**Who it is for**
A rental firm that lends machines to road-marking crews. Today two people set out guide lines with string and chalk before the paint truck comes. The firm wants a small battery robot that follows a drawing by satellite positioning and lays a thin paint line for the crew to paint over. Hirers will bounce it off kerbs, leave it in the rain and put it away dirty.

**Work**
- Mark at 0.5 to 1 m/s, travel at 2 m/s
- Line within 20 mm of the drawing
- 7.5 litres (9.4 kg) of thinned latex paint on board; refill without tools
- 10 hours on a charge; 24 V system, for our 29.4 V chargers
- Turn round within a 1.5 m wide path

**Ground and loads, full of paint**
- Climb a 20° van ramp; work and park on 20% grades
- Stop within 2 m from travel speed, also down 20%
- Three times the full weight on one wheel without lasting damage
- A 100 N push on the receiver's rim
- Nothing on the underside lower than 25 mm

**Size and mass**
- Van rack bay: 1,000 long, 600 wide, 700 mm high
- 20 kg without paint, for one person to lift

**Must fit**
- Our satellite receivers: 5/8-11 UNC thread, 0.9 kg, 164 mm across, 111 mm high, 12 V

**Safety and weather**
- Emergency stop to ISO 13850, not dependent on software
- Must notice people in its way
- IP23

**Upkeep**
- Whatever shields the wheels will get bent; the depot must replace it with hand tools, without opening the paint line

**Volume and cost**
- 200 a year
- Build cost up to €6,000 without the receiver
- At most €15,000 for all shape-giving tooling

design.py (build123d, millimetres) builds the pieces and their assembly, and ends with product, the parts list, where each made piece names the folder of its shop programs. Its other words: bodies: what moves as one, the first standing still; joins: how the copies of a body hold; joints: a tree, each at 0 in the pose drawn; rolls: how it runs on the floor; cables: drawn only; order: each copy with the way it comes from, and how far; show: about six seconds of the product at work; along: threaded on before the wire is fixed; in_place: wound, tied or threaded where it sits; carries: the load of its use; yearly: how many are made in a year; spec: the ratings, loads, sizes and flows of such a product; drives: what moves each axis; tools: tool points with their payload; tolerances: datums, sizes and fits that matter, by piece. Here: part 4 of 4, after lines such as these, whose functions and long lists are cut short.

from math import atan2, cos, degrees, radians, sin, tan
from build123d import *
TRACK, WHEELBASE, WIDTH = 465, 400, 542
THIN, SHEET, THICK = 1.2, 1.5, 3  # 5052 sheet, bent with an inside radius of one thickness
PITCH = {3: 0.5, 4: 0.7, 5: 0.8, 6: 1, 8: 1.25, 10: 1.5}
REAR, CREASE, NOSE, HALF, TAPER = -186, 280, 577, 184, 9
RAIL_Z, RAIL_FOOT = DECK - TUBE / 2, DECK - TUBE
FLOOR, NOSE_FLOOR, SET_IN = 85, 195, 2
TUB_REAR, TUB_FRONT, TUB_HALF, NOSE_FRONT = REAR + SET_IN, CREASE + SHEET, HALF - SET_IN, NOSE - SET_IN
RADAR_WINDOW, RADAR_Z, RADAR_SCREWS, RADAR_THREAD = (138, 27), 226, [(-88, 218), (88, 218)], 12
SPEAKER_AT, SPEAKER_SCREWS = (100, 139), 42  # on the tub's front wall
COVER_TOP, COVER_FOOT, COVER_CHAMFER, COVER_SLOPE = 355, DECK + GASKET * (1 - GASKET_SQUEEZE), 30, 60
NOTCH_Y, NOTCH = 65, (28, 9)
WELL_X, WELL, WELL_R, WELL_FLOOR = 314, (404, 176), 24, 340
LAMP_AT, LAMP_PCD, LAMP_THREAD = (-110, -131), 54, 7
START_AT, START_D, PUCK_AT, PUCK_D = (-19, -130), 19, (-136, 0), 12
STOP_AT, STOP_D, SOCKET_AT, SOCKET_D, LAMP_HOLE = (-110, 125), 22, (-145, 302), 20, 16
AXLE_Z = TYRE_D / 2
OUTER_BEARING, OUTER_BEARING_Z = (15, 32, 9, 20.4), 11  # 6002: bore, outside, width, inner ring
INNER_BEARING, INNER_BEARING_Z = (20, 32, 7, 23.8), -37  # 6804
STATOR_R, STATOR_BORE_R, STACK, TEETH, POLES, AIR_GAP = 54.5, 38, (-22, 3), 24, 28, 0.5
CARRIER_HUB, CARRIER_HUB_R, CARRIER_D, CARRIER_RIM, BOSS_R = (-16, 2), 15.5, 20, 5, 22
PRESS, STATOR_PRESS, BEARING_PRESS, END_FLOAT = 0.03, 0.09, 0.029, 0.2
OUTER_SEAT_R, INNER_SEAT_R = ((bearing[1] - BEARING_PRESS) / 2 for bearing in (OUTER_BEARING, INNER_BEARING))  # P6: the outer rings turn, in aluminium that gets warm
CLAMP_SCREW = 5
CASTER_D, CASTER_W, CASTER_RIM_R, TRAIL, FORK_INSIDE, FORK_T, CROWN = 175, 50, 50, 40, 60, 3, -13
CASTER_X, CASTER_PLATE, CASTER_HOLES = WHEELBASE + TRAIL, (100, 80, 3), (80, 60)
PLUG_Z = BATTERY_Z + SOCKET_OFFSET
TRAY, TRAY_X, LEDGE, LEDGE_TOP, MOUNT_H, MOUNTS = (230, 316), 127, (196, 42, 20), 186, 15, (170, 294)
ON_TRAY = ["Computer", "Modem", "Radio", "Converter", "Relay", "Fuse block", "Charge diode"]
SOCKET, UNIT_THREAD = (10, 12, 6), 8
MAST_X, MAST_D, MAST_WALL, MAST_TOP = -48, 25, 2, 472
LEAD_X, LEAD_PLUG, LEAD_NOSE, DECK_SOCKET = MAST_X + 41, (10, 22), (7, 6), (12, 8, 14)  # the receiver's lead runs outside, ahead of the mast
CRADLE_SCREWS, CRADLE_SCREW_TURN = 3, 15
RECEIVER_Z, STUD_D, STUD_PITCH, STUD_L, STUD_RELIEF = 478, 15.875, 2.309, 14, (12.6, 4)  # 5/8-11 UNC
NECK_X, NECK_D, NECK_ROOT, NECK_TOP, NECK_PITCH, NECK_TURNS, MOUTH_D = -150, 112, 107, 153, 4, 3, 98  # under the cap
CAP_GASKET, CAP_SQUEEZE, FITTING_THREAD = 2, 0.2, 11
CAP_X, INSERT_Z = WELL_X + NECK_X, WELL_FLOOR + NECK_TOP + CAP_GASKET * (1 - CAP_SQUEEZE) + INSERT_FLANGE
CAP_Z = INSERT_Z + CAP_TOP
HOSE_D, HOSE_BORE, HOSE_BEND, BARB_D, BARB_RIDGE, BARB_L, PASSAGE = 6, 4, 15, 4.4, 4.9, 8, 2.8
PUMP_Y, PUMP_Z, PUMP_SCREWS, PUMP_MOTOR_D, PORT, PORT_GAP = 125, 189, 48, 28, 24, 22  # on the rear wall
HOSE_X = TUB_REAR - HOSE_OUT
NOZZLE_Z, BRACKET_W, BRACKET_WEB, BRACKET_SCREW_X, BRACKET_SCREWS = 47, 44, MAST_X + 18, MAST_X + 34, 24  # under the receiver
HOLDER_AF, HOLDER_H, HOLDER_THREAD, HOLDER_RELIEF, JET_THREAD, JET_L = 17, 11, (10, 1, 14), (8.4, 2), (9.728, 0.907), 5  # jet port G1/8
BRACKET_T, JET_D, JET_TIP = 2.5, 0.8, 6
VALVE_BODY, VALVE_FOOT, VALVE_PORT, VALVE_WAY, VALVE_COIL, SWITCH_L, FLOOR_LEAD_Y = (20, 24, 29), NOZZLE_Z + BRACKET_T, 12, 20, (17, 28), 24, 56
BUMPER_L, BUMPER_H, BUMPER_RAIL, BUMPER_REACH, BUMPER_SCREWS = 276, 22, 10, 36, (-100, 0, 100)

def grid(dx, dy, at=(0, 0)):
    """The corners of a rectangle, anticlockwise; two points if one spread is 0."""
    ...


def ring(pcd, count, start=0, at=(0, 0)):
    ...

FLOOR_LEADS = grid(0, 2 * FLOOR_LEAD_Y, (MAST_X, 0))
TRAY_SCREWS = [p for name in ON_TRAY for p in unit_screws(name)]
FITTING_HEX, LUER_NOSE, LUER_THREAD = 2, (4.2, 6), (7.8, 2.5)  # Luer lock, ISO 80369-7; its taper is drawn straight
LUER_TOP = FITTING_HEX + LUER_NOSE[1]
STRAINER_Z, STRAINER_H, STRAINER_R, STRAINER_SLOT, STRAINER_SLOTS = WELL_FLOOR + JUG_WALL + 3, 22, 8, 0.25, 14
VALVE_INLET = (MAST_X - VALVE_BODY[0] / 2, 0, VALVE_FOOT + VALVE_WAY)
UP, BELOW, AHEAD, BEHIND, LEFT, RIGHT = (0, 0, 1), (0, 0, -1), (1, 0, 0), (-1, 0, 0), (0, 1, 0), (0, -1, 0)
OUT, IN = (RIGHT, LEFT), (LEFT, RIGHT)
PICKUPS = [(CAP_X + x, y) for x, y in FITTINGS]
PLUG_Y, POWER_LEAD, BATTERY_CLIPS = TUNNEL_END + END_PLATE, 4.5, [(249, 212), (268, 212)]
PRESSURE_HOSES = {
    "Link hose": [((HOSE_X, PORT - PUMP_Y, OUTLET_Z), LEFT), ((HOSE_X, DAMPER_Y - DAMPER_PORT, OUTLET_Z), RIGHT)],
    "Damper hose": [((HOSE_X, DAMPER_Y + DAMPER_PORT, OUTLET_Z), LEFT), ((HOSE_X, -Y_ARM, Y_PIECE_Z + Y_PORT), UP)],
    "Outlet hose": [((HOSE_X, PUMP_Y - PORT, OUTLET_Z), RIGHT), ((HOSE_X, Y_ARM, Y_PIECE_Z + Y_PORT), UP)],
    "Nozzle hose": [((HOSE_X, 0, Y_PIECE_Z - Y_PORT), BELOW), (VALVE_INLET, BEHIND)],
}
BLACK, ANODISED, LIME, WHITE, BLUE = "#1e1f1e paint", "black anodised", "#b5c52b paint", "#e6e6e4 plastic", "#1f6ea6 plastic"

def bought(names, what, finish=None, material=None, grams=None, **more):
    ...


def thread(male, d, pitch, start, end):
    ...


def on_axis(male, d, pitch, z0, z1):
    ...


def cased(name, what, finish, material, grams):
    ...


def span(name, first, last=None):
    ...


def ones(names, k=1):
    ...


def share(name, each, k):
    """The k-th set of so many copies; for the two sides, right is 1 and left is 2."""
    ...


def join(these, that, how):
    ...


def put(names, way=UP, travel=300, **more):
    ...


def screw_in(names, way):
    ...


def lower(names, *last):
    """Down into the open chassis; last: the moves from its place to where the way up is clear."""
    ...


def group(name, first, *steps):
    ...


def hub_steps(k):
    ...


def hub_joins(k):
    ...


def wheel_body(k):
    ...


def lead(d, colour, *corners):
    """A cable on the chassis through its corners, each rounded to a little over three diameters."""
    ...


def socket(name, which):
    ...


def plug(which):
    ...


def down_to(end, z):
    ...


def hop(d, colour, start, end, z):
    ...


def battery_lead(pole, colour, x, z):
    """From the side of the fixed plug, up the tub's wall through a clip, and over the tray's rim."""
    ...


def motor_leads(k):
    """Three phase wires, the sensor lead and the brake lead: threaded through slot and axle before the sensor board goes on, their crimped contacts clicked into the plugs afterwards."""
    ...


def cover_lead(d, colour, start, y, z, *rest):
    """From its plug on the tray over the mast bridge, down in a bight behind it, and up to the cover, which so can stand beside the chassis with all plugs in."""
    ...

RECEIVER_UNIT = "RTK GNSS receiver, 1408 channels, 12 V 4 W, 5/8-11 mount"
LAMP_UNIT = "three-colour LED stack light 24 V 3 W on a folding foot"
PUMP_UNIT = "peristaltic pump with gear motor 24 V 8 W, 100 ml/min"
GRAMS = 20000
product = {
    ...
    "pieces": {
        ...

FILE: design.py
        **cased("Charge diode", "ideal-diode module 40 V 10 A", "black plastic", "PBT-GF30", 15),
        **bought("Inertial unit", "inertial unit 4 g, 1000 deg/s, 5 V 0.5 W", "#b3261e paint", "aluminium", 45),
        **bought("Radar", "obstacle radar 24 V 2 W, CAN and protective-field output", "#262726 plastic", "ABS", 110, threads=[thread(False, 5, 0.8, (0, y, z - RADAR_Z), (-RADAR_THREAD, y, z - RADAR_Z)) for y, z in RADAR_SCREWS]),
        **bought("Speaker", "sealed speaker 8 ohm 3 W", "black plastic", "ABS", 35, threads=[thread(False, 3, 0.5, (*p, 0), (*p, 8)) for p in grid(SPEAKER_SCREWS, SPEAKER_SCREWS)]),
        **bought("Tray mount", "rubber bobbin mount 15 x 15, M4 male and female", "black rubber", "rubber NR", 6,
                 threads=[*on_axis(True, 4, 0.7, 0, -6), *on_axis(False, 4, 0.7, MOUNT_H, MOUNT_H - 6)]),
        **bought("Receiver", RECEIVER_UNIT, "#9a9c9b paint", "magnesium", 760, threads=on_axis(False, STUD_D, STUD_PITCH, 0, STUD_L + 2)),
        **bought("Receiver band", RECEIVER_UNIT, BLUE, "PC", 40),
        **bought("Receiver dome", RECEIVER_UNIT, "#ececf2 plastic", "PC", 80),
        **bought("Receiver panel", RECEIVER_UNIT, "black plastic", "PC", 10),
        **bought("Receiver flap", RECEIVER_UNIT, "#d9a514 plastic", "PC", 5),
        **bought("Antenna cap", RECEIVER_UNIT, "#3c3c44 plastic", "PC", 3),
        **bought("Lamp", LAMP_UNIT, WHITE, "ABS", 130, threads=[thread(False, 4, 0.7, (*p, 0), (*p, LAMP_THREAD)) for p in ring(LAMP_PCD, 4, 45)]),
        **bought("Lamp lens", LAMP_UNIT, "#c9cbc8 plastic", "PC", 40),
        **bought("Lamp cap", LAMP_UNIT, WHITE, "ABS", 10),
        **bought("Start button", "latching push switch 19 mm, 24 V 5 A", "stainless steel", "stainless steel 304", 20, threads=on_axis(True, START_D, 1, 0, -16)),
        **bought("Stop button", "emergency stop switch 22 mm, normally closed, 24 V 5 A", "#c0281e plastic", "PA6", 35, threads=on_axis(True, STOP_D, 1, 0, -16)),
        **bought("Puck antenna", "two-in-one puck antenna, 4G and 2.4 GHz, two coaxial leads, M12 stud", "black plastic", "ABS", 35, threads=on_axis(True, PUCK_D, 1, 0, -14)),
        **bought("Charge socket", "two-pole charging socket 20 mm, 29.4 V 10 A", "nickel", "zinc", 25, threads=on_axis(True, SOCKET_D, 1, 0, -14)),
        **bought("Start nut", "panel nut M19 x 1", "nickel", "brass", 4, threads=on_axis(False, START_D, 1, 0, 3)),
        **bought("Stop nut", "panel nut M22 x 1", "black plastic", "PA6", 2, threads=on_axis(False, STOP_D, 1, 0, 4)),
        **bought("Puck nut, Deck nut", "panel nut M12 x 1", "nickel", "brass", 4, threads=on_axis(False, PUCK_D, 1, 0, 4)),
        **bought("Deck socket", "sealed push-pull panel socket, five poles, M12", "black plastic", "PBT-GF30", 5, threads=on_axis(True, DECK_SOCKET[0], 1, 0, -DECK_SOCKET[2])),
        **bought("Lead plug", "sealed push-pull plug, five poles, keyed", "black plastic", "PBT-GF30", 3),
        **bought("Socket cap", "rubber dust cap 20", "#8c8f90 rubber", "rubber EPDM", 2),
        **bought("Socket nut", "panel nut M20 x 1", "nickel", "brass", 4, threads=on_axis(False, SOCKET_D, 1, 0, 3)),
        **bought("Safety edge", "rubber safety edge 22 x 26 with contact strip, 24 V", "#232323 rubber", "rubber EPDM", 90),
        **bought("Bumper spacer", "round spacer 5.3 x 8 x 20", "aluminium", "aluminium", 1.5),
        **bought("Cover sleeve", "round spacer 4.2 x 6 x 8", "stainless steel", "stainless steel 304", 1),
        **bought("Floor grommet", "split grommet 3 x 10", "black rubber", "rubber EPDM", 0.5),
        **bought("Edge grommet", "slot grommet 28 x 9", "black rubber", "rubber EPDM", 1),
        **bought("Mast grommet", "grommet 35 x 45", "black rubber", "rubber EPDM", 4),
        **bought("Axle grommet", "grommet 19 x 24", "black rubber", "rubber EPDM", 1.5),
        **bought("Floor plug", "oval blind grommet 12 x 36", "black rubber", "rubber EPDM", 2),
        **bought("Cap gasket", "flat gasket 98 x 107 x 2", "black rubber", "rubber EPDM", 3),
        **bought("Hose grommet, Cover grommet", "grommet 6 x 10", "black rubber", "rubber EPDM", 1),
        **bought("Cable clip", "self-adhesive cable clip 4.5", "black plastic", "PA6", 2),
        **bought("Hose tie", "cable tie 2.5 x 100", "black plastic", "PA6", 0.2, flexible=True),
        **bought("Pump", PUMP_UNIT, "#cfe0d8 plastic", "PP", 105),
        **bought("Pump rotor", PUMP_UNIT, "#9fd04a plastic", "acetal (POM)", 5),
        **bought("Damper", "pulse damper for 4 x 6 hose", "#8aa0b8 plastic", "PP", 18),
        **bought("Y piece", "wall-mounted Y connector for 4 x 6 hose", "black plastic", "PP", 6),
        **bought("Cap fitting", "female Luer bulkhead M8 with barb for 4 x 6 hose", WHITE, "PP", 1,
                 threads=[*on_axis(True, 8, 1.25, 0, -FITTING_THREAD), *on_axis(True, *LUER_THREAD, FITTING_HEX, LUER_TOP)]),
        **bought("Hose coupling", "male Luer with turning lock ring and barb for 4 x 6 hose", WHITE, "PP", 0.6, threads=on_axis(False, *LUER_THREAD, FITTING_HEX + 1, LUER_TOP)),
        **bought("Fitting nut", "ISO4035 M8", "stainless steel", "stainless steel 316"),
        **bought("Strainer", "wedge-wire suction strainer, 0.25 mm slots, for 4 x 6 hose", "stainless steel", "stainless steel 304", 12),
        **bought("Paint valve", "sealed diaphragm solenoid valve, normally closed, 24 V 3 W, 2 bar", "black plastic", "PP-GF30", 50,
                 threads=[*on_axis(False, *HOLDER_THREAD[:2], 0, VALVE_PORT), thread(False, *JET_THREAD, (0, -VALVE_BODY[1] / 2, VALVE_WAY), (0, JET_L + 1 - VALVE_BODY[1] / 2, VALVE_WAY))]),
        **bought("Valve seal", "ORING 4x2", "black rubber", "rubber EPDM"),
        **bought("Pressure switch", "sealed diaphragm pressure switch G1/8, opens at 0.8 bar, 24 V 2 A", "black plastic", "PP", 15, threads=on_axis(True, *JET_THREAD, 0, -JET_L)),
        **bought("Jet", "solid-stream jet 0.8 mm, G1/8", "#e8641b plastic", "acetal (POM)", 2, threads=on_axis(True, *JET_THREAD, 0, JET_L)),
        **bought("Right hose, Left hose, Pickup hose, Link hose, Damper hose, Outlet hose, Nozzle hose", "silicone hose 4 x 6, cut to length", "#f0efe8 rubber", "silicone", tube=HOSE_D),

        **bought("Guard nut, Bracket nut, Foot nut", "CLINCH M5"),
        **bought("Door nut, Ledge nut", "CLINCH M4"),
        **bought("Rear wall nut, Inertial nut", "CLINCH M3"),
        **bought("Standoff", "STANDOFF M3x8"),
        **bought("Sensor screw, Board screw", "ISO7380 M3x6"),
        **bought("Unit screw, Plug screw", "ISO7380 M3x8"),
        **bought("Speaker screw, Rear wall screw", "ISO7380 M3x8", "stainless steel"),
        **bought("Inertial screw", "ISO7380 M3x10"),
        **bought("Driver screw, Tray screw", "ISO7380 M4x6", "stainless steel"),
        **bought("Door screw", "knurled thumb screw M4 x 8", "stainless steel", "stainless steel 304", 8.6, threads=on_axis(True, 4, PITCH[4], 0, -8)),
        **bought("Brake screw", "ISO7380 M4x8", "stainless steel"),
        **bought("Cover screw", "flanged button head screw M4 x 8", "blackened steel", "steel", 1.3, threads=on_axis(True, 4, PITCH[4], 0, -8)),
        **bought("Cradle screw", "flanged button head screw M4 x 10", "stainless steel", "stainless steel 304", 1.5, threads=on_axis(True, 4, PITCH[4], 0, -10)),
        **bought("Sleeve screw", "ISO7380 M4x16", "stainless steel"),
        **bought("Clamp dowel", "ISO2338 4x10"),
        **bought("Motor screw, Lamp screw", "ISO7380 M4x10", "stainless steel"),
        **bought("Guard screw, Bracket screw", "ISO7380 M5x8", "stainless steel"),
        **bought("Radar screw", "ISO7380 M5x12", "stainless steel"),
        **bought("Wheel screw", "ISO7380 M5x12", "blackened steel"),
        **bought("Bumper screw", "ISO7380 M5x35", "stainless steel"),
        **bought("Caster screw", "ISO7380 M8x16"),
        **bought("Foot screw", "ISO4762 M5x12"),
        **bought("Clamp screw", "socket cap screw M5 x 40 A2-70 with captive washer", "stainless steel", "stainless steel 304", 8, threads=on_axis(True, CLAMP_SCREW, PITCH[CLAMP_SCREW], 0, -39)),
        **bought("Foot set screw", "ISO4026 M5x5"),
        **bought("Head set screw", "ISO4026 M5x12"),
        **bought("Caster axle", "ISO4017 M10x80"),
        **bought("Caster axle nut", "ISO7040 M10"),
        **bought("Caster nut", "serrated flange nut DIN 6923 M8", "zinc steel", "steel", 7, threads=on_axis(False, 8, 1.25, 0, 8)),
        **bought("Bumper nut", "ISO7040 M5"),
    },
    "tolerances": {
        "Motor shell": {"features": [{"at": [0, 0, OUTER_BEARING_Z + OUTER_BEARING[2] / 2], "d": 2 * OUTER_SEAT_R, "size": "JS6"}]},
        "Motor cover": {"features": [{"at": [0, 0, INNER_BEARING_Z + INNER_BEARING[2] / 2], "d": 2 * INNER_SEAT_R, "size": "JS6"}]},
        "Stator carrier": {"features": [{"at": [STATOR_BORE_R + STATOR_PRESS / 2, 0, sum(CARRIER_HUB) / 2], "size": "js6"}]},
    },
    "bodies": {
        "frame": ["Tub-1"],
        "right wheel": wheel_body(1),
        "left wheel": wheel_body(2),
        "caster fork": ones("Caster fork, Caster sleeve, Caster axle, Caster axle nut"),
        "caster wheel": ones("Caster hub, Caster tyre"),
        "right pump rotor": ["Pump rotor-1"],
        "left pump rotor": ["Pump rotor-2"],
    },
    # The motor, wheel, sensor, brake, clamp and set screws go in with threadlocker, the pressure switch with sealant, which have no join of their own here
    "joins": [
        # TIG: stitch welds in the chassis, closed seams on cover and guards
        *join([*ones("Nose, Axle channel, Battery tunnel, Rear rail"), *span("Side rail", 1, 2), *span("Tray ledge", 1, 2), *span("Hose conduit", 1, 2)], "Tub-1", "weld"),
        ["Tunnel end-1", "Battery tunnel-1", "weld"],
        *join([*ones("Caster doubler, Front rail"), *span("Nose rail", 1, 2)], "Nose-1", "weld"),
        *[[f"{a}-{k}", b, "weld"] for k in (1, 2) for a, b in (("Side rail", "Rear rail-1"), ("Side rail", f"Nose rail-{k}"), ("Nose rail", "Front rail-1"), ("Side rail", "Mast bridge-1"))],
        *join(span("Cover lug", 1, 2), "Rear rail-1", "weld"), *join(span("Cover lug", 3, 4), "Front rail-1", "weld"),
        *join(ones("Nose cover, Jug tray, Rear rib, Stop doubler"), "Cover-1", "weld"), *join(ones("Jug tray, Front rib"), "Nose cover-1", "weld"),
        *join(ones("Rear rib, Front rib"), "Jug tray-1", "weld"), *[[f"{name} guard top-1", f"{name} guard-1", "weld"] for name in ("Right", "Left")],

        *join(span("Inertial nut", 1, 2), "Axle channel-1", "press"),
        *join([*span("Guard nut", 1, 8), *span("Bracket nut", 1, 2), *span("Door nut", 1, 2), *span("Rear wall nut", 1, 8)], "Tub-1", "press"),
        *join(span("Foot nut", 1, 4), "Mast bridge-1", "press"), *join(span("Standoff", 1, 4), "Electronics tray-1", "press"),
        *join(span("Ledge nut", 1, 2), "Tray ledge-1", "press"), *join(span("Ledge nut", 3, 4), "Tray ledge-2", "press"),
        *hub_joins(1), *hub_joins(2), *join(span("Clamp dowel", 1, 2), "Axle clamp-1", "press"), *join(span("Clamp dowel", 3, 4), "Axle clamp-2", "press"),
        ["Battery pad-1", "Tub-1", "glue"], ["End pad-1", "Tunnel end-1", "glue"], ["Safety edge-1", "Bumper rail-1", "glue"],
        *join([*ones("Rear rail, Front rail"), *span("Side rail", 1, 2), *span("Nose rail", 1, 2)], "Cover gasket-1", "glue"),
        *join(span("Edge grommet", 1, 2), "Cover gasket-1", "glue"), *join(span("Cable clip", 1, 2), "Tub-1", "glue"),
        *join([*span("Axle grommet", 1, 2), *span("Floor plug", 1, 4), *span("Floor grommet", 1, 2)], "Tub-1", "snap"),
        *join(["Mast grommet-1", *span("Cover grommet", 1, 2)], "Cover-1", "snap"),
        ["Socket cap-1", "Charge socket-1", "press"], ["Lead plug-1", "Deck socket-1", "press"], ["Lead plug-2", "Receiver-1", "press"],
        *[[f"Hose grommet-{k}", sheet, "snap"] for k, sheet in enumerate(ones("Right guard top, Right guard, Left guard top, Left guard"), 1)],
        ["Jug-1", "Jug tray-1", "rests"],
        # hoses are pushed over the ridges of their barbs; those under pressure and those on the pumps are tied behind the ridge
        *[[f"Pickup hose-{k}", f"{end}-{k}", "press"] for k in (1, 2) for end in ("Cap fitting", "Strainer")],
        *[[f"{name}-1", end, "press"] for name, ends in (
            ("Right hose", ("Hose coupling-1", "Pump-1")), ("Left hose", ("Hose coupling-2", "Pump-2")), ("Link hose", ("Pump-1", "Damper-1")), ("Damper hose", ("Damper-1", "Y piece-1")),
            ("Outlet hose", ("Pump-2", "Y piece-1")), ("Nozzle hose", ("Y piece-1", "Paint valve-1"))) for end in ends],
        *[[tie, f"{name}-1", "tie"] for k, name in enumerate(PRESSURE_HOSES, 1) for tie in share("Hose tie", 2, k)],
        ["Hose tie-9", "Right hose-1", "tie"], ["Hose tie-10", "Left hose-1", "tie"],
    ],
    "joints": [
        {"name": "right drive", "type": "hinge", "on": "frame", "moves": "right wheel", "at": [0, -TRACK / 2, AXLE_Z], "axis": LEFT},
        {"name": "left drive", "type": "hinge", "on": "frame", "moves": "left wheel", "at": [0, TRACK / 2, AXLE_Z], "axis": LEFT},
        {"name": "caster swivel", "type": "hinge", "on": "frame", "moves": "caster fork", "at": [CASTER_X, 0, NOSE_FLOOR - 10], "axis": UP},
        {"name": "caster roll", "type": "hinge", "on": "caster fork", "moves": "caster wheel", "at": [WHEELBASE, 0, CASTER_D / 2], "axis": LEFT},
        {"name": "right pump", "type": "hinge", "on": "frame", "moves": "right pump rotor", "at": [HOSE_X, -PUMP_Y, PUMP_Z], "axis": AHEAD},
        {"name": "left pump", "type": "hinge", "on": "frame", "moves": "left pump rotor", "at": [HOSE_X, PUMP_Y, PUMP_Z], "axis": BEHIND},
    ],
    # Each brake has four faces at radius 26 under 200 N of springs. Both hold with 2 x 8 N m / 0.13 m = 123 N, twice what the full robot's 32 kg pull on a grade of 20%.
    # That is more than the 99 N that the tyres grip with in a stop, so the motors could stop it no sooner: 0.17 m from 1 m/s, 0.65 m from 2 m/s, and 1.8 m down 20%.
    # The radar's protective field covers 1.5 s of travel; it is set over CAN, and is 3 m long without orders. Before an obstacle enters it the controller slows down to 0.25 m/s,
    # as for reversing, or to 0.1 m/s downhill; only then is the field off, and the safety edge stops the robot within 15 of its 26 mm.
    "drives": [
        *[{"joint": f"{name} drive", "by": ones("Stator, Magnet ring", k), "rated": 8, "peak": 16, "speed": round(degrees(2000 / AXLE_Z)), "brake": True} for k, name in ((1, "right"), (2, "left"))],
        *[{"joint": f"{name} pump", "by": ones("Pump, Pump rotor", k), "rated": 0.12, "peak": 0.3, "speed": 1800} for k, name in ((1, "right"), (2, "left"))],
    ],
    "rolls": {"along": AHEAD, "wheels": [["right drive", "Tyre-1"], ["left drive", "Tyre-2"], ["caster roll", "Caster tyre-1"]]},
    "tools": [{"on": "Jug-1", "at": [WELL_X, 0, WELL_FLOOR + 40], "payload_kg": 9.4}],
    "carries": [{"on": ["Jug tray-1"], "newtons": 92}],
    # Rails: battery 24 V 50 A, fused inside -> plug -> fuse block, whose minus bus takes every return. 50 A fuse -> relay -> driver, 41 A at most, all on 6 mm2.
    # Driver -> three wires of 1.5 mm2 (FEP) to each hub motor (10 A rated, 20 A peak); encoders and Halls -> driver, 5 V.
    # 5 A fuse -> start button -> 3 A fuse -> control board, 24 V 2.2 A: lamp on its switches, radar on 24 V and CAN, driver on CAN, radio and inertial unit on its 5 V.
    # Stop chain, without software: 24 V -> stop button -> switch that only a whole, unpressed safety edge and the radar's "field clear" output together hold on -> relay coil, precharge,
    # both brake coils (0.42 A each), paint valve (0.13 A), and through the pressure switch the two pump bridges (0.33 A each).
    # When it opens, or power fails, the drives are cut, the springs brake and the valve shuts. A watchdog resets a hung controller, with the same effect.
    # Relay's output -> 6 mm2 -> 1 A fuse -> a lead of its own (0.33 mm2) -> control board, which precharges the driver through a switch, and with that switch off looks for a welded contact.
    # Start button -> 2 A fuse -> converter, 12 V 3 A -> computer, which feeds receiver (12 V, through the deck socket), modem (5 V) and speaker. Modem and radio each have a coaxial lead to the puck.
    # Charge socket 29.4 V 5 A -> diode, which leaves its poles dead -> 7.5 A fuse -> battery.
    "cables": [
        battery_lead("plus", "red", BATTERY_CLIPS[0][0], PLUG_Z + 4), battery_lead("minus", "black", BATTERY_CLIPS[1][0], PLUG_Z - 4),
        hop(POWER_LEAD, "red", socket("Fuse block", "relay"), socket("Relay", "in"), 262),
        lead(POWER_LEAD, "red", *reversed(down_to(socket("Relay", "out"), 282)), (0, 20, 282), (0, 20, 205), *down_to(socket("Driver", "plus"), 205)),
        lead(POWER_LEAD, "black", *reversed(down_to(socket("Fuse block", "minus"), 288)), (100, 63, 288), (0, 0, 288), (0, 0, 195), *down_to(socket("Driver", "minus"), 195)),
        hop(POWER_LEAD, "red", socket("Relay", "twin out"), socket("Fuse block", "drive"), 258),
        hop(3, "orange", socket("Fuse block", "precharge"), plug("precharge"), 247),
        hop(3, "red", socket("Fuse block", "converter"), socket("Converter", "in"), 270),
        hop(3, "red", socket("Fuse block", "board"), plug("power"), 255),
        hop(3, "red", socket("Converter", "out"), socket("Computer", "power"), 258),
        hop(3, "blue", socket("Relay", "coil"), plug("relay"), 268),
        hop(3, "grey", socket("Modem", "computer"), socket("Computer", "modem"), 258),
        hop(3, "grey", socket("Computer", "board"), plug("computer"), 264),
        hop(3, "grey", socket("Radio", "board"), plug("radio"), 252),
        *motor_leads(1), *motor_leads(2),
        lead(3, "grey", *reversed(down_to(plug("driver"), 240)), (-10, -20, 240), (-10, -20, 185), *down_to(socket("Driver", "can"), 185)),
        lead(3, "grey", *reversed(down_to(plug("inertial"), 232)), (2, 10, 232), *down_to(socket("Inertial unit", "board"), 170)),
        lead(3, "black", *reversed(down_to(plug("left pump"), 236)), (-20, PUMP_Y, 236), (-90, PUMP_Y, PUMP_Z), (TUB_REAR + 48, PUMP_Y, PUMP_Z)),
        lead(3, "black", *reversed(down_to(plug("right pump"), 251)), (-20, 60, 251), (-20, -PUMP_Y, 225), (-90, -PUMP_Y, PUMP_Z), (TUB_REAR + 48, -PUMP_Y, PUMP_Z)),
        lead(3, "black", (MAST_X, VALVE_BODY[1] / 2 + VALVE_COIL[1], VALVE_INLET[2]), (*FLOOR_LEADS[1], VALVE_INLET[2]), (*FLOOR_LEADS[1], 244), *down_to(plug("valve"), 244)),
        lead(3, "black", (MAST_X, -VALVE_BODY[1] / 2 - SWITCH_L, VALVE_INLET[2]), (*FLOOR_LEADS[0], VALVE_INLET[2]), (*FLOOR_LEADS[0], 216), (-34, 135, 216), *down_to(plug("pressure"), 228)),
        hop(4, "red", socket("Charge diode", "out"), socket("Fuse block", "charge"), 252),
        cover_lead(3, "yellow", plug("stop"), 95, 295, *down_to((*STOP_AT, COVER_TOP - 42), 300)),
        cover_lead(3, "black", socket("Radio", "antenna"), -40, 296, *down_to((PUCK_AT[0] - 2, 0, COVER_TOP - 14), 318)),
        cover_lead(3, "black", socket("Modem", "antenna"), -58, 290, *down_to((PUCK_AT[0] + 2, 0, COVER_TOP - 14), 326)),
        cover_lead(4, "black", socket("Computer", "receiver"), -75, 284, (LEAD_X, -75, 322), *down_to((LEAD_X, 0, COVER_TOP - DECK_SOCKET[2]), 322)),
        cover_lead(4, "grey", plug("lamp"), -92, 314, *down_to((*LAMP_AT, COVER_TOP), 325)),
        cover_lead(4, "red", socket("Fuse block", "start"), -105, 301, *down_to((*START_AT, COVER_TOP - 32), 309)),
        cover_lead(5, "red", socket("Charge diode", "in"), SOCKET_AT[0], 307, (TUB_REAR + 20, *SOCKET_AT)),
        lead(4, "black", *[(LEAD_X + out, 0, COVER_TOP + DECK_SOCKET[1] + LEAD_PLUG[1] + z) for out, z in ((0, 0), (0, 7), (18, 22))],
             *[(LEAD_X + out, 0, RECEIVER_Z - LEAD_PLUG[1] - z) for out, z in ((18, 22), (0, 7), (0, 0))]),
        lead(3, "black", *reversed(down_to(socket("Computer", "speaker"), 276)), (250, 60, 276), (250, 60, SPEAKER_AT[1]), (245, *SPEAKER_AT), (CREASE - 18, *SPEAKER_AT)),
        lead(3, "grey", *reversed(down_to(plug("radar"), 294)), (300, 0, 294), (500, 0, RADAR_Z), (NOSE_FRONT - SHEET - 18 - SOCKET[2], 0, RADAR_Z)),
        *[lead(3, "black", *reversed(down_to(plug("edge"), 306)), (300, s * NOTCH_Y, 306), (530, s * NOTCH_Y, COVER_FOOT + 5), (NOSE + 8, s * NOTCH_Y, COVER_FOOT + 5),
               (NOSE + 20, s * NOTCH_Y, RAIL_Z + BUMPER_H / 2)) for s in (-1, 1)],
    ],
    "order": [
        group("channel", ["Axle channel-1"], screw_in(span("Inertial nut", 1, 2), BELOW)),
        group("bridge", ["Mast bridge-1"], screw_in(span("Foot nut", 1, 4), BELOW)),
        *[group(f"ledge {k}", span("Tray ledge", k), screw_in(share("Ledge nut", 2, k), BELOW)) for k in (1, 2)],
        group("tunnel", ["Battery tunnel-1"], put(["Tunnel end-1"], LEFT, 20)),
        {"put": ["Tub-1"]},
        lower([*span("Guard nut", 1, 2), *span("Door nut", 1, 2)], (0, 8, 0)), lower(span("Guard nut", 5, 6), (0, -8, 0)),
        lower([*span("Guard nut", 3, 4), *span("Guard nut", 7, 8), *span("Rear wall nut", 1, 8)], (8, 0, 0)), put(span("Bracket nut", 1, 2)),
        put(["@channel"]), put(["@tunnel"]), put(["@ledge 1"]), put(["@ledge 2"]), put(["Nose-1"]), put(["Caster doubler-1"]),
        put(["Rear rail-1"]), put(span("Side rail", 1, 2)), put(span("Nose rail", 1, 2)), put(["Front rail-1"]), put(["@bridge"]), put(span("Cover lug", 1, 4)),
        put(["Hose conduit-1"], RIGHT, 20), put(["Hose conduit-2"], LEFT, 20), lower(span("Cable clip", 1, 2), (0, -25, 0)),
        lower([*ones("Battery plug, Plug collar, Plug insert"), *span("Plug contact", 1, 2)], (0, 2, 0), (66.4, 0, 0), (0, -45, 0)), put(span("Plug screw", 1, 2), RIGHT, 400),
        *hub_steps(1), *hub_steps(2),
        put(ones("Caster plate, Caster fork"), BELOW, 100), put(span("Caster nut", 1, 2), RIGHT, 150), put(span("Caster nut", 3, 4), LEFT, 150), put(span("Caster screw", 1, 4), UP, 100),
        put(ones("Caster sleeve, Caster hub, Caster tyre"), BELOW, 150), put(["Caster axle-1"], LEFT, 100), screw_in(["Caster axle nut-1"], RIGHT),
        lower(["Driver-1"], (0, 0, 100), (150, 0, 0)), screw_in(span("Driver screw", 1, 4), BELOW),
        lower(["Inertial unit-1"], (0, 0, 20), (10, 0, 0)), put(span("Inertial screw", 1, 2), UP, 180),
        lower(["Radar-1"], (-25, 0, 0)), screw_in(span("Radar screw", 1, 2), AHEAD),
        lower(["Speaker-1"], (-5, 0, 0)), screw_in(span("Speaker screw", 1, 4), AHEAD),
        group("damped pump", ones("Pump, Pump rotor", 1), put(["Link hose-1"], LEFT, 30), put(["Damper-1"], LEFT, 30)),
        put(["@damped pump"], BEHIND, 80), put(ones("Pump, Pump rotor", 2), BEHIND, 80), put(["Y piece-1"], BEHIND, 40), screw_in(span("Rear wall screw", 1, 8), BEHIND),
        group("valve", ["Paint valve-1"], put(["Valve seal-1"], BELOW, 30), screw_in(["Pressure switch-1"], RIGHT)),
        group("nozzle", ["Nozzle bracket-1"], put(["@valve"], BEHIND, 40), screw_in(["Nozzle holder-1"], BELOW), screw_in(["Jet-1"], BELOW)),
        put(span("Floor grommet", 1, 2), BELOW, 20), put(["@nozzle"], BELOW, 60), screw_in(span("Bracket screw", 1, 2), BELOW),
        put(["End pad-1"], RIGHT, 400), {"put": ["Battery pad-1"], "path": [[0, 0, 10], [0, -400, 0]]}, put(["Battery-1"], RIGHT, 400),
        {"put": ["Battery door-1"], "path": [[12, 0, 0], [0, -100, 0]]}, screw_in(span("Door screw", 1, 2), RIGHT),
        group("electronics", ["Electronics tray-1"], put(span("Standoff", 1, 4), BELOW, 20), put(ones(", ".join(ON_TRAY)), UP, 60), screw_in(span("Unit screw", 1, len(TRAY_SCREWS)), BELOW),
              put(["Control board-1"], UP, 60), screw_in(span("Board screw", 1, 4), UP)),
        put(span("Tray mount", 1, 4), UP, 120), put(["@electronics"], UP, 150), screw_in(span("Tray screw", 1, 4), UP),
        put(["Mast foot-1"], UP, 60), put(span("Foot screw", 1, 4), UP, 130),
        put(["Bumper rail-1"], AHEAD, 40), screw_in(span("Bumper screw", 1, 3), AHEAD), put(span("Bumper spacer", 1, 3), BEHIND, 40), put(span("Bumper nut", 1, 3), BEHIND, 25),
        put(["Safety edge-1"], LEFT, 300),
        put(["Cover gasket-1"], UP, 250), put(span("Edge grommet", 1, 2), UP, 30),
        group("cover", ["Cover-1"], put(["Nose cover-1"], AHEAD, 40), put(["Jug tray-1"], BELOW, 100), put(ones("Rear rib, Front rib, Stop doubler"), BELOW, 100),
              put(ones("Lamp, Lamp lens, Lamp cap"), UP, 40), put(span("Lamp screw", 1, 4), BELOW, 100), put(ones("Start button, Stop button, Puck antenna, Deck socket, Mast grommet"), UP, 60),
              screw_in(ones("Start nut, Stop nut, Puck nut, Deck nut"), BELOW), put(["Charge socket-1", *span("Cover grommet", 1, 2)], BEHIND, 40), put(["Socket nut-1"], AHEAD, 30),
              put(["Socket cap-1"], BEHIND, 20)),
        put(["@cover"], UP, 250), screw_in(span("Cover screw", 1, 2), AHEAD), put(span("Cover sleeve", 1, 2), BEHIND, 20), screw_in(span("Sleeve screw", 1, 2), BEHIND),
        *[step for k, name in ((1, "Right"), (2, "Left")) for step in (
            group(f"{name} guard", [f"{name} guard-1"], put([f"{name} guard top-1"], UP, 40)),
            put([f"@{name} guard"], OUT[k - 1], 150), screw_in(span("Guard screw", 4 * k - 3, 4 * k - 2), OUT[k - 1]), screw_in(span("Guard screw", 4 * k - 1, 4 * k), BEHIND),
            put(span("Hose grommet", 2 * k - 1), UP, 20), put(span("Hose grommet", 2 * k), BEHIND, 20))],
        group("mast", ["Mast head-1"], put(["Mast-1"], BELOW, 60), screw_in(["Head set screw-1"], BEHIND), screw_in(["Head set screw-2"], LEFT),
              put(ones("Receiver, Receiver band, Receiver dome, Receiver panel, Receiver flap, Antenna cap"), UP, 60),
              put(["Cradle-1"], BELOW, 170), put(span("Cradle screw", 1, CRADLE_SCREWS), BELOW, 130)),
        put(["@mast"], UP, 60), screw_in(span("Foot set screw", 1, 2), LEFT), put(["Lead plug-1"], UP, 15), put(["Lead plug-2"], BELOW, 30),
        put(["Jug-1"], UP, 60),
        group("cap", ["Cap insert-1"], put(["Cap gasket-1"], BELOW, 40), put(span("Cap fitting", 1, 2), UP, 40), screw_in(span("Fitting nut", 1, 2), BELOW),
              put(span("Pickup hose", 1, 2), BELOW, 40), put(span("Strainer", 1, 2), BELOW, 20)),
        put(["@cap"], UP, 200), put(["Cap-1"], UP, 60, lead=NECK_PITCH, at=[CAP_X, 0, CAP_Z]), put(span("Hose coupling", 1, 2), UP, 20),
        {"put": ones("Right hose, Left hose, Damper hose, Outlet hose, Nozzle hose"), "in_place": "threaded"},
        {"put": span("Hose tie", 1, 10), "in_place": "tied"},
    ],
    "show": [
        {"light": True, "seconds": 0.5},
        {"move": {"roll": 900, "right pump": 1800, "left pump": 1800}, "seconds": 2, "steady": True},
        {"move": {"roll": 900 - 2 * TRAIL, "caster swivel": 180, "right pump": 1440, "left pump": 1440}, "seconds": 1.5},
        {"move": {"roll": 0, "right pump": 3240, "left pump": 3240}, "seconds": 2},
    ],
    "spec": {
        "grams": GRAMS, "size": [None, WIDTH, None], "volts": 24, "watts": 48, "ip": 23, "run_hours": 10,
        # The medium is thinned latex paint, flushed with water
        # The pumps meter the paint by road speed, and start and stop with the valve, so between marks the damper keeps only the running pressure:
        # 0.13 bar at the 100 ml/min of 1 m/s, 0.53 bar with both pumps flat out. Only a blocked jet brings the line to the 0.8 bar at which the switch stops them.
        "flows": [{"of": "water", "bar": 0.8, "in": [*at, STRAINER_Z + STRAINER_H], "out": [MAST_X, 0, NOZZLE_Z - HOLDER_H - JET_TIP + 0.5], "bore": JET_D} for at in PICKUPS],
    },
}
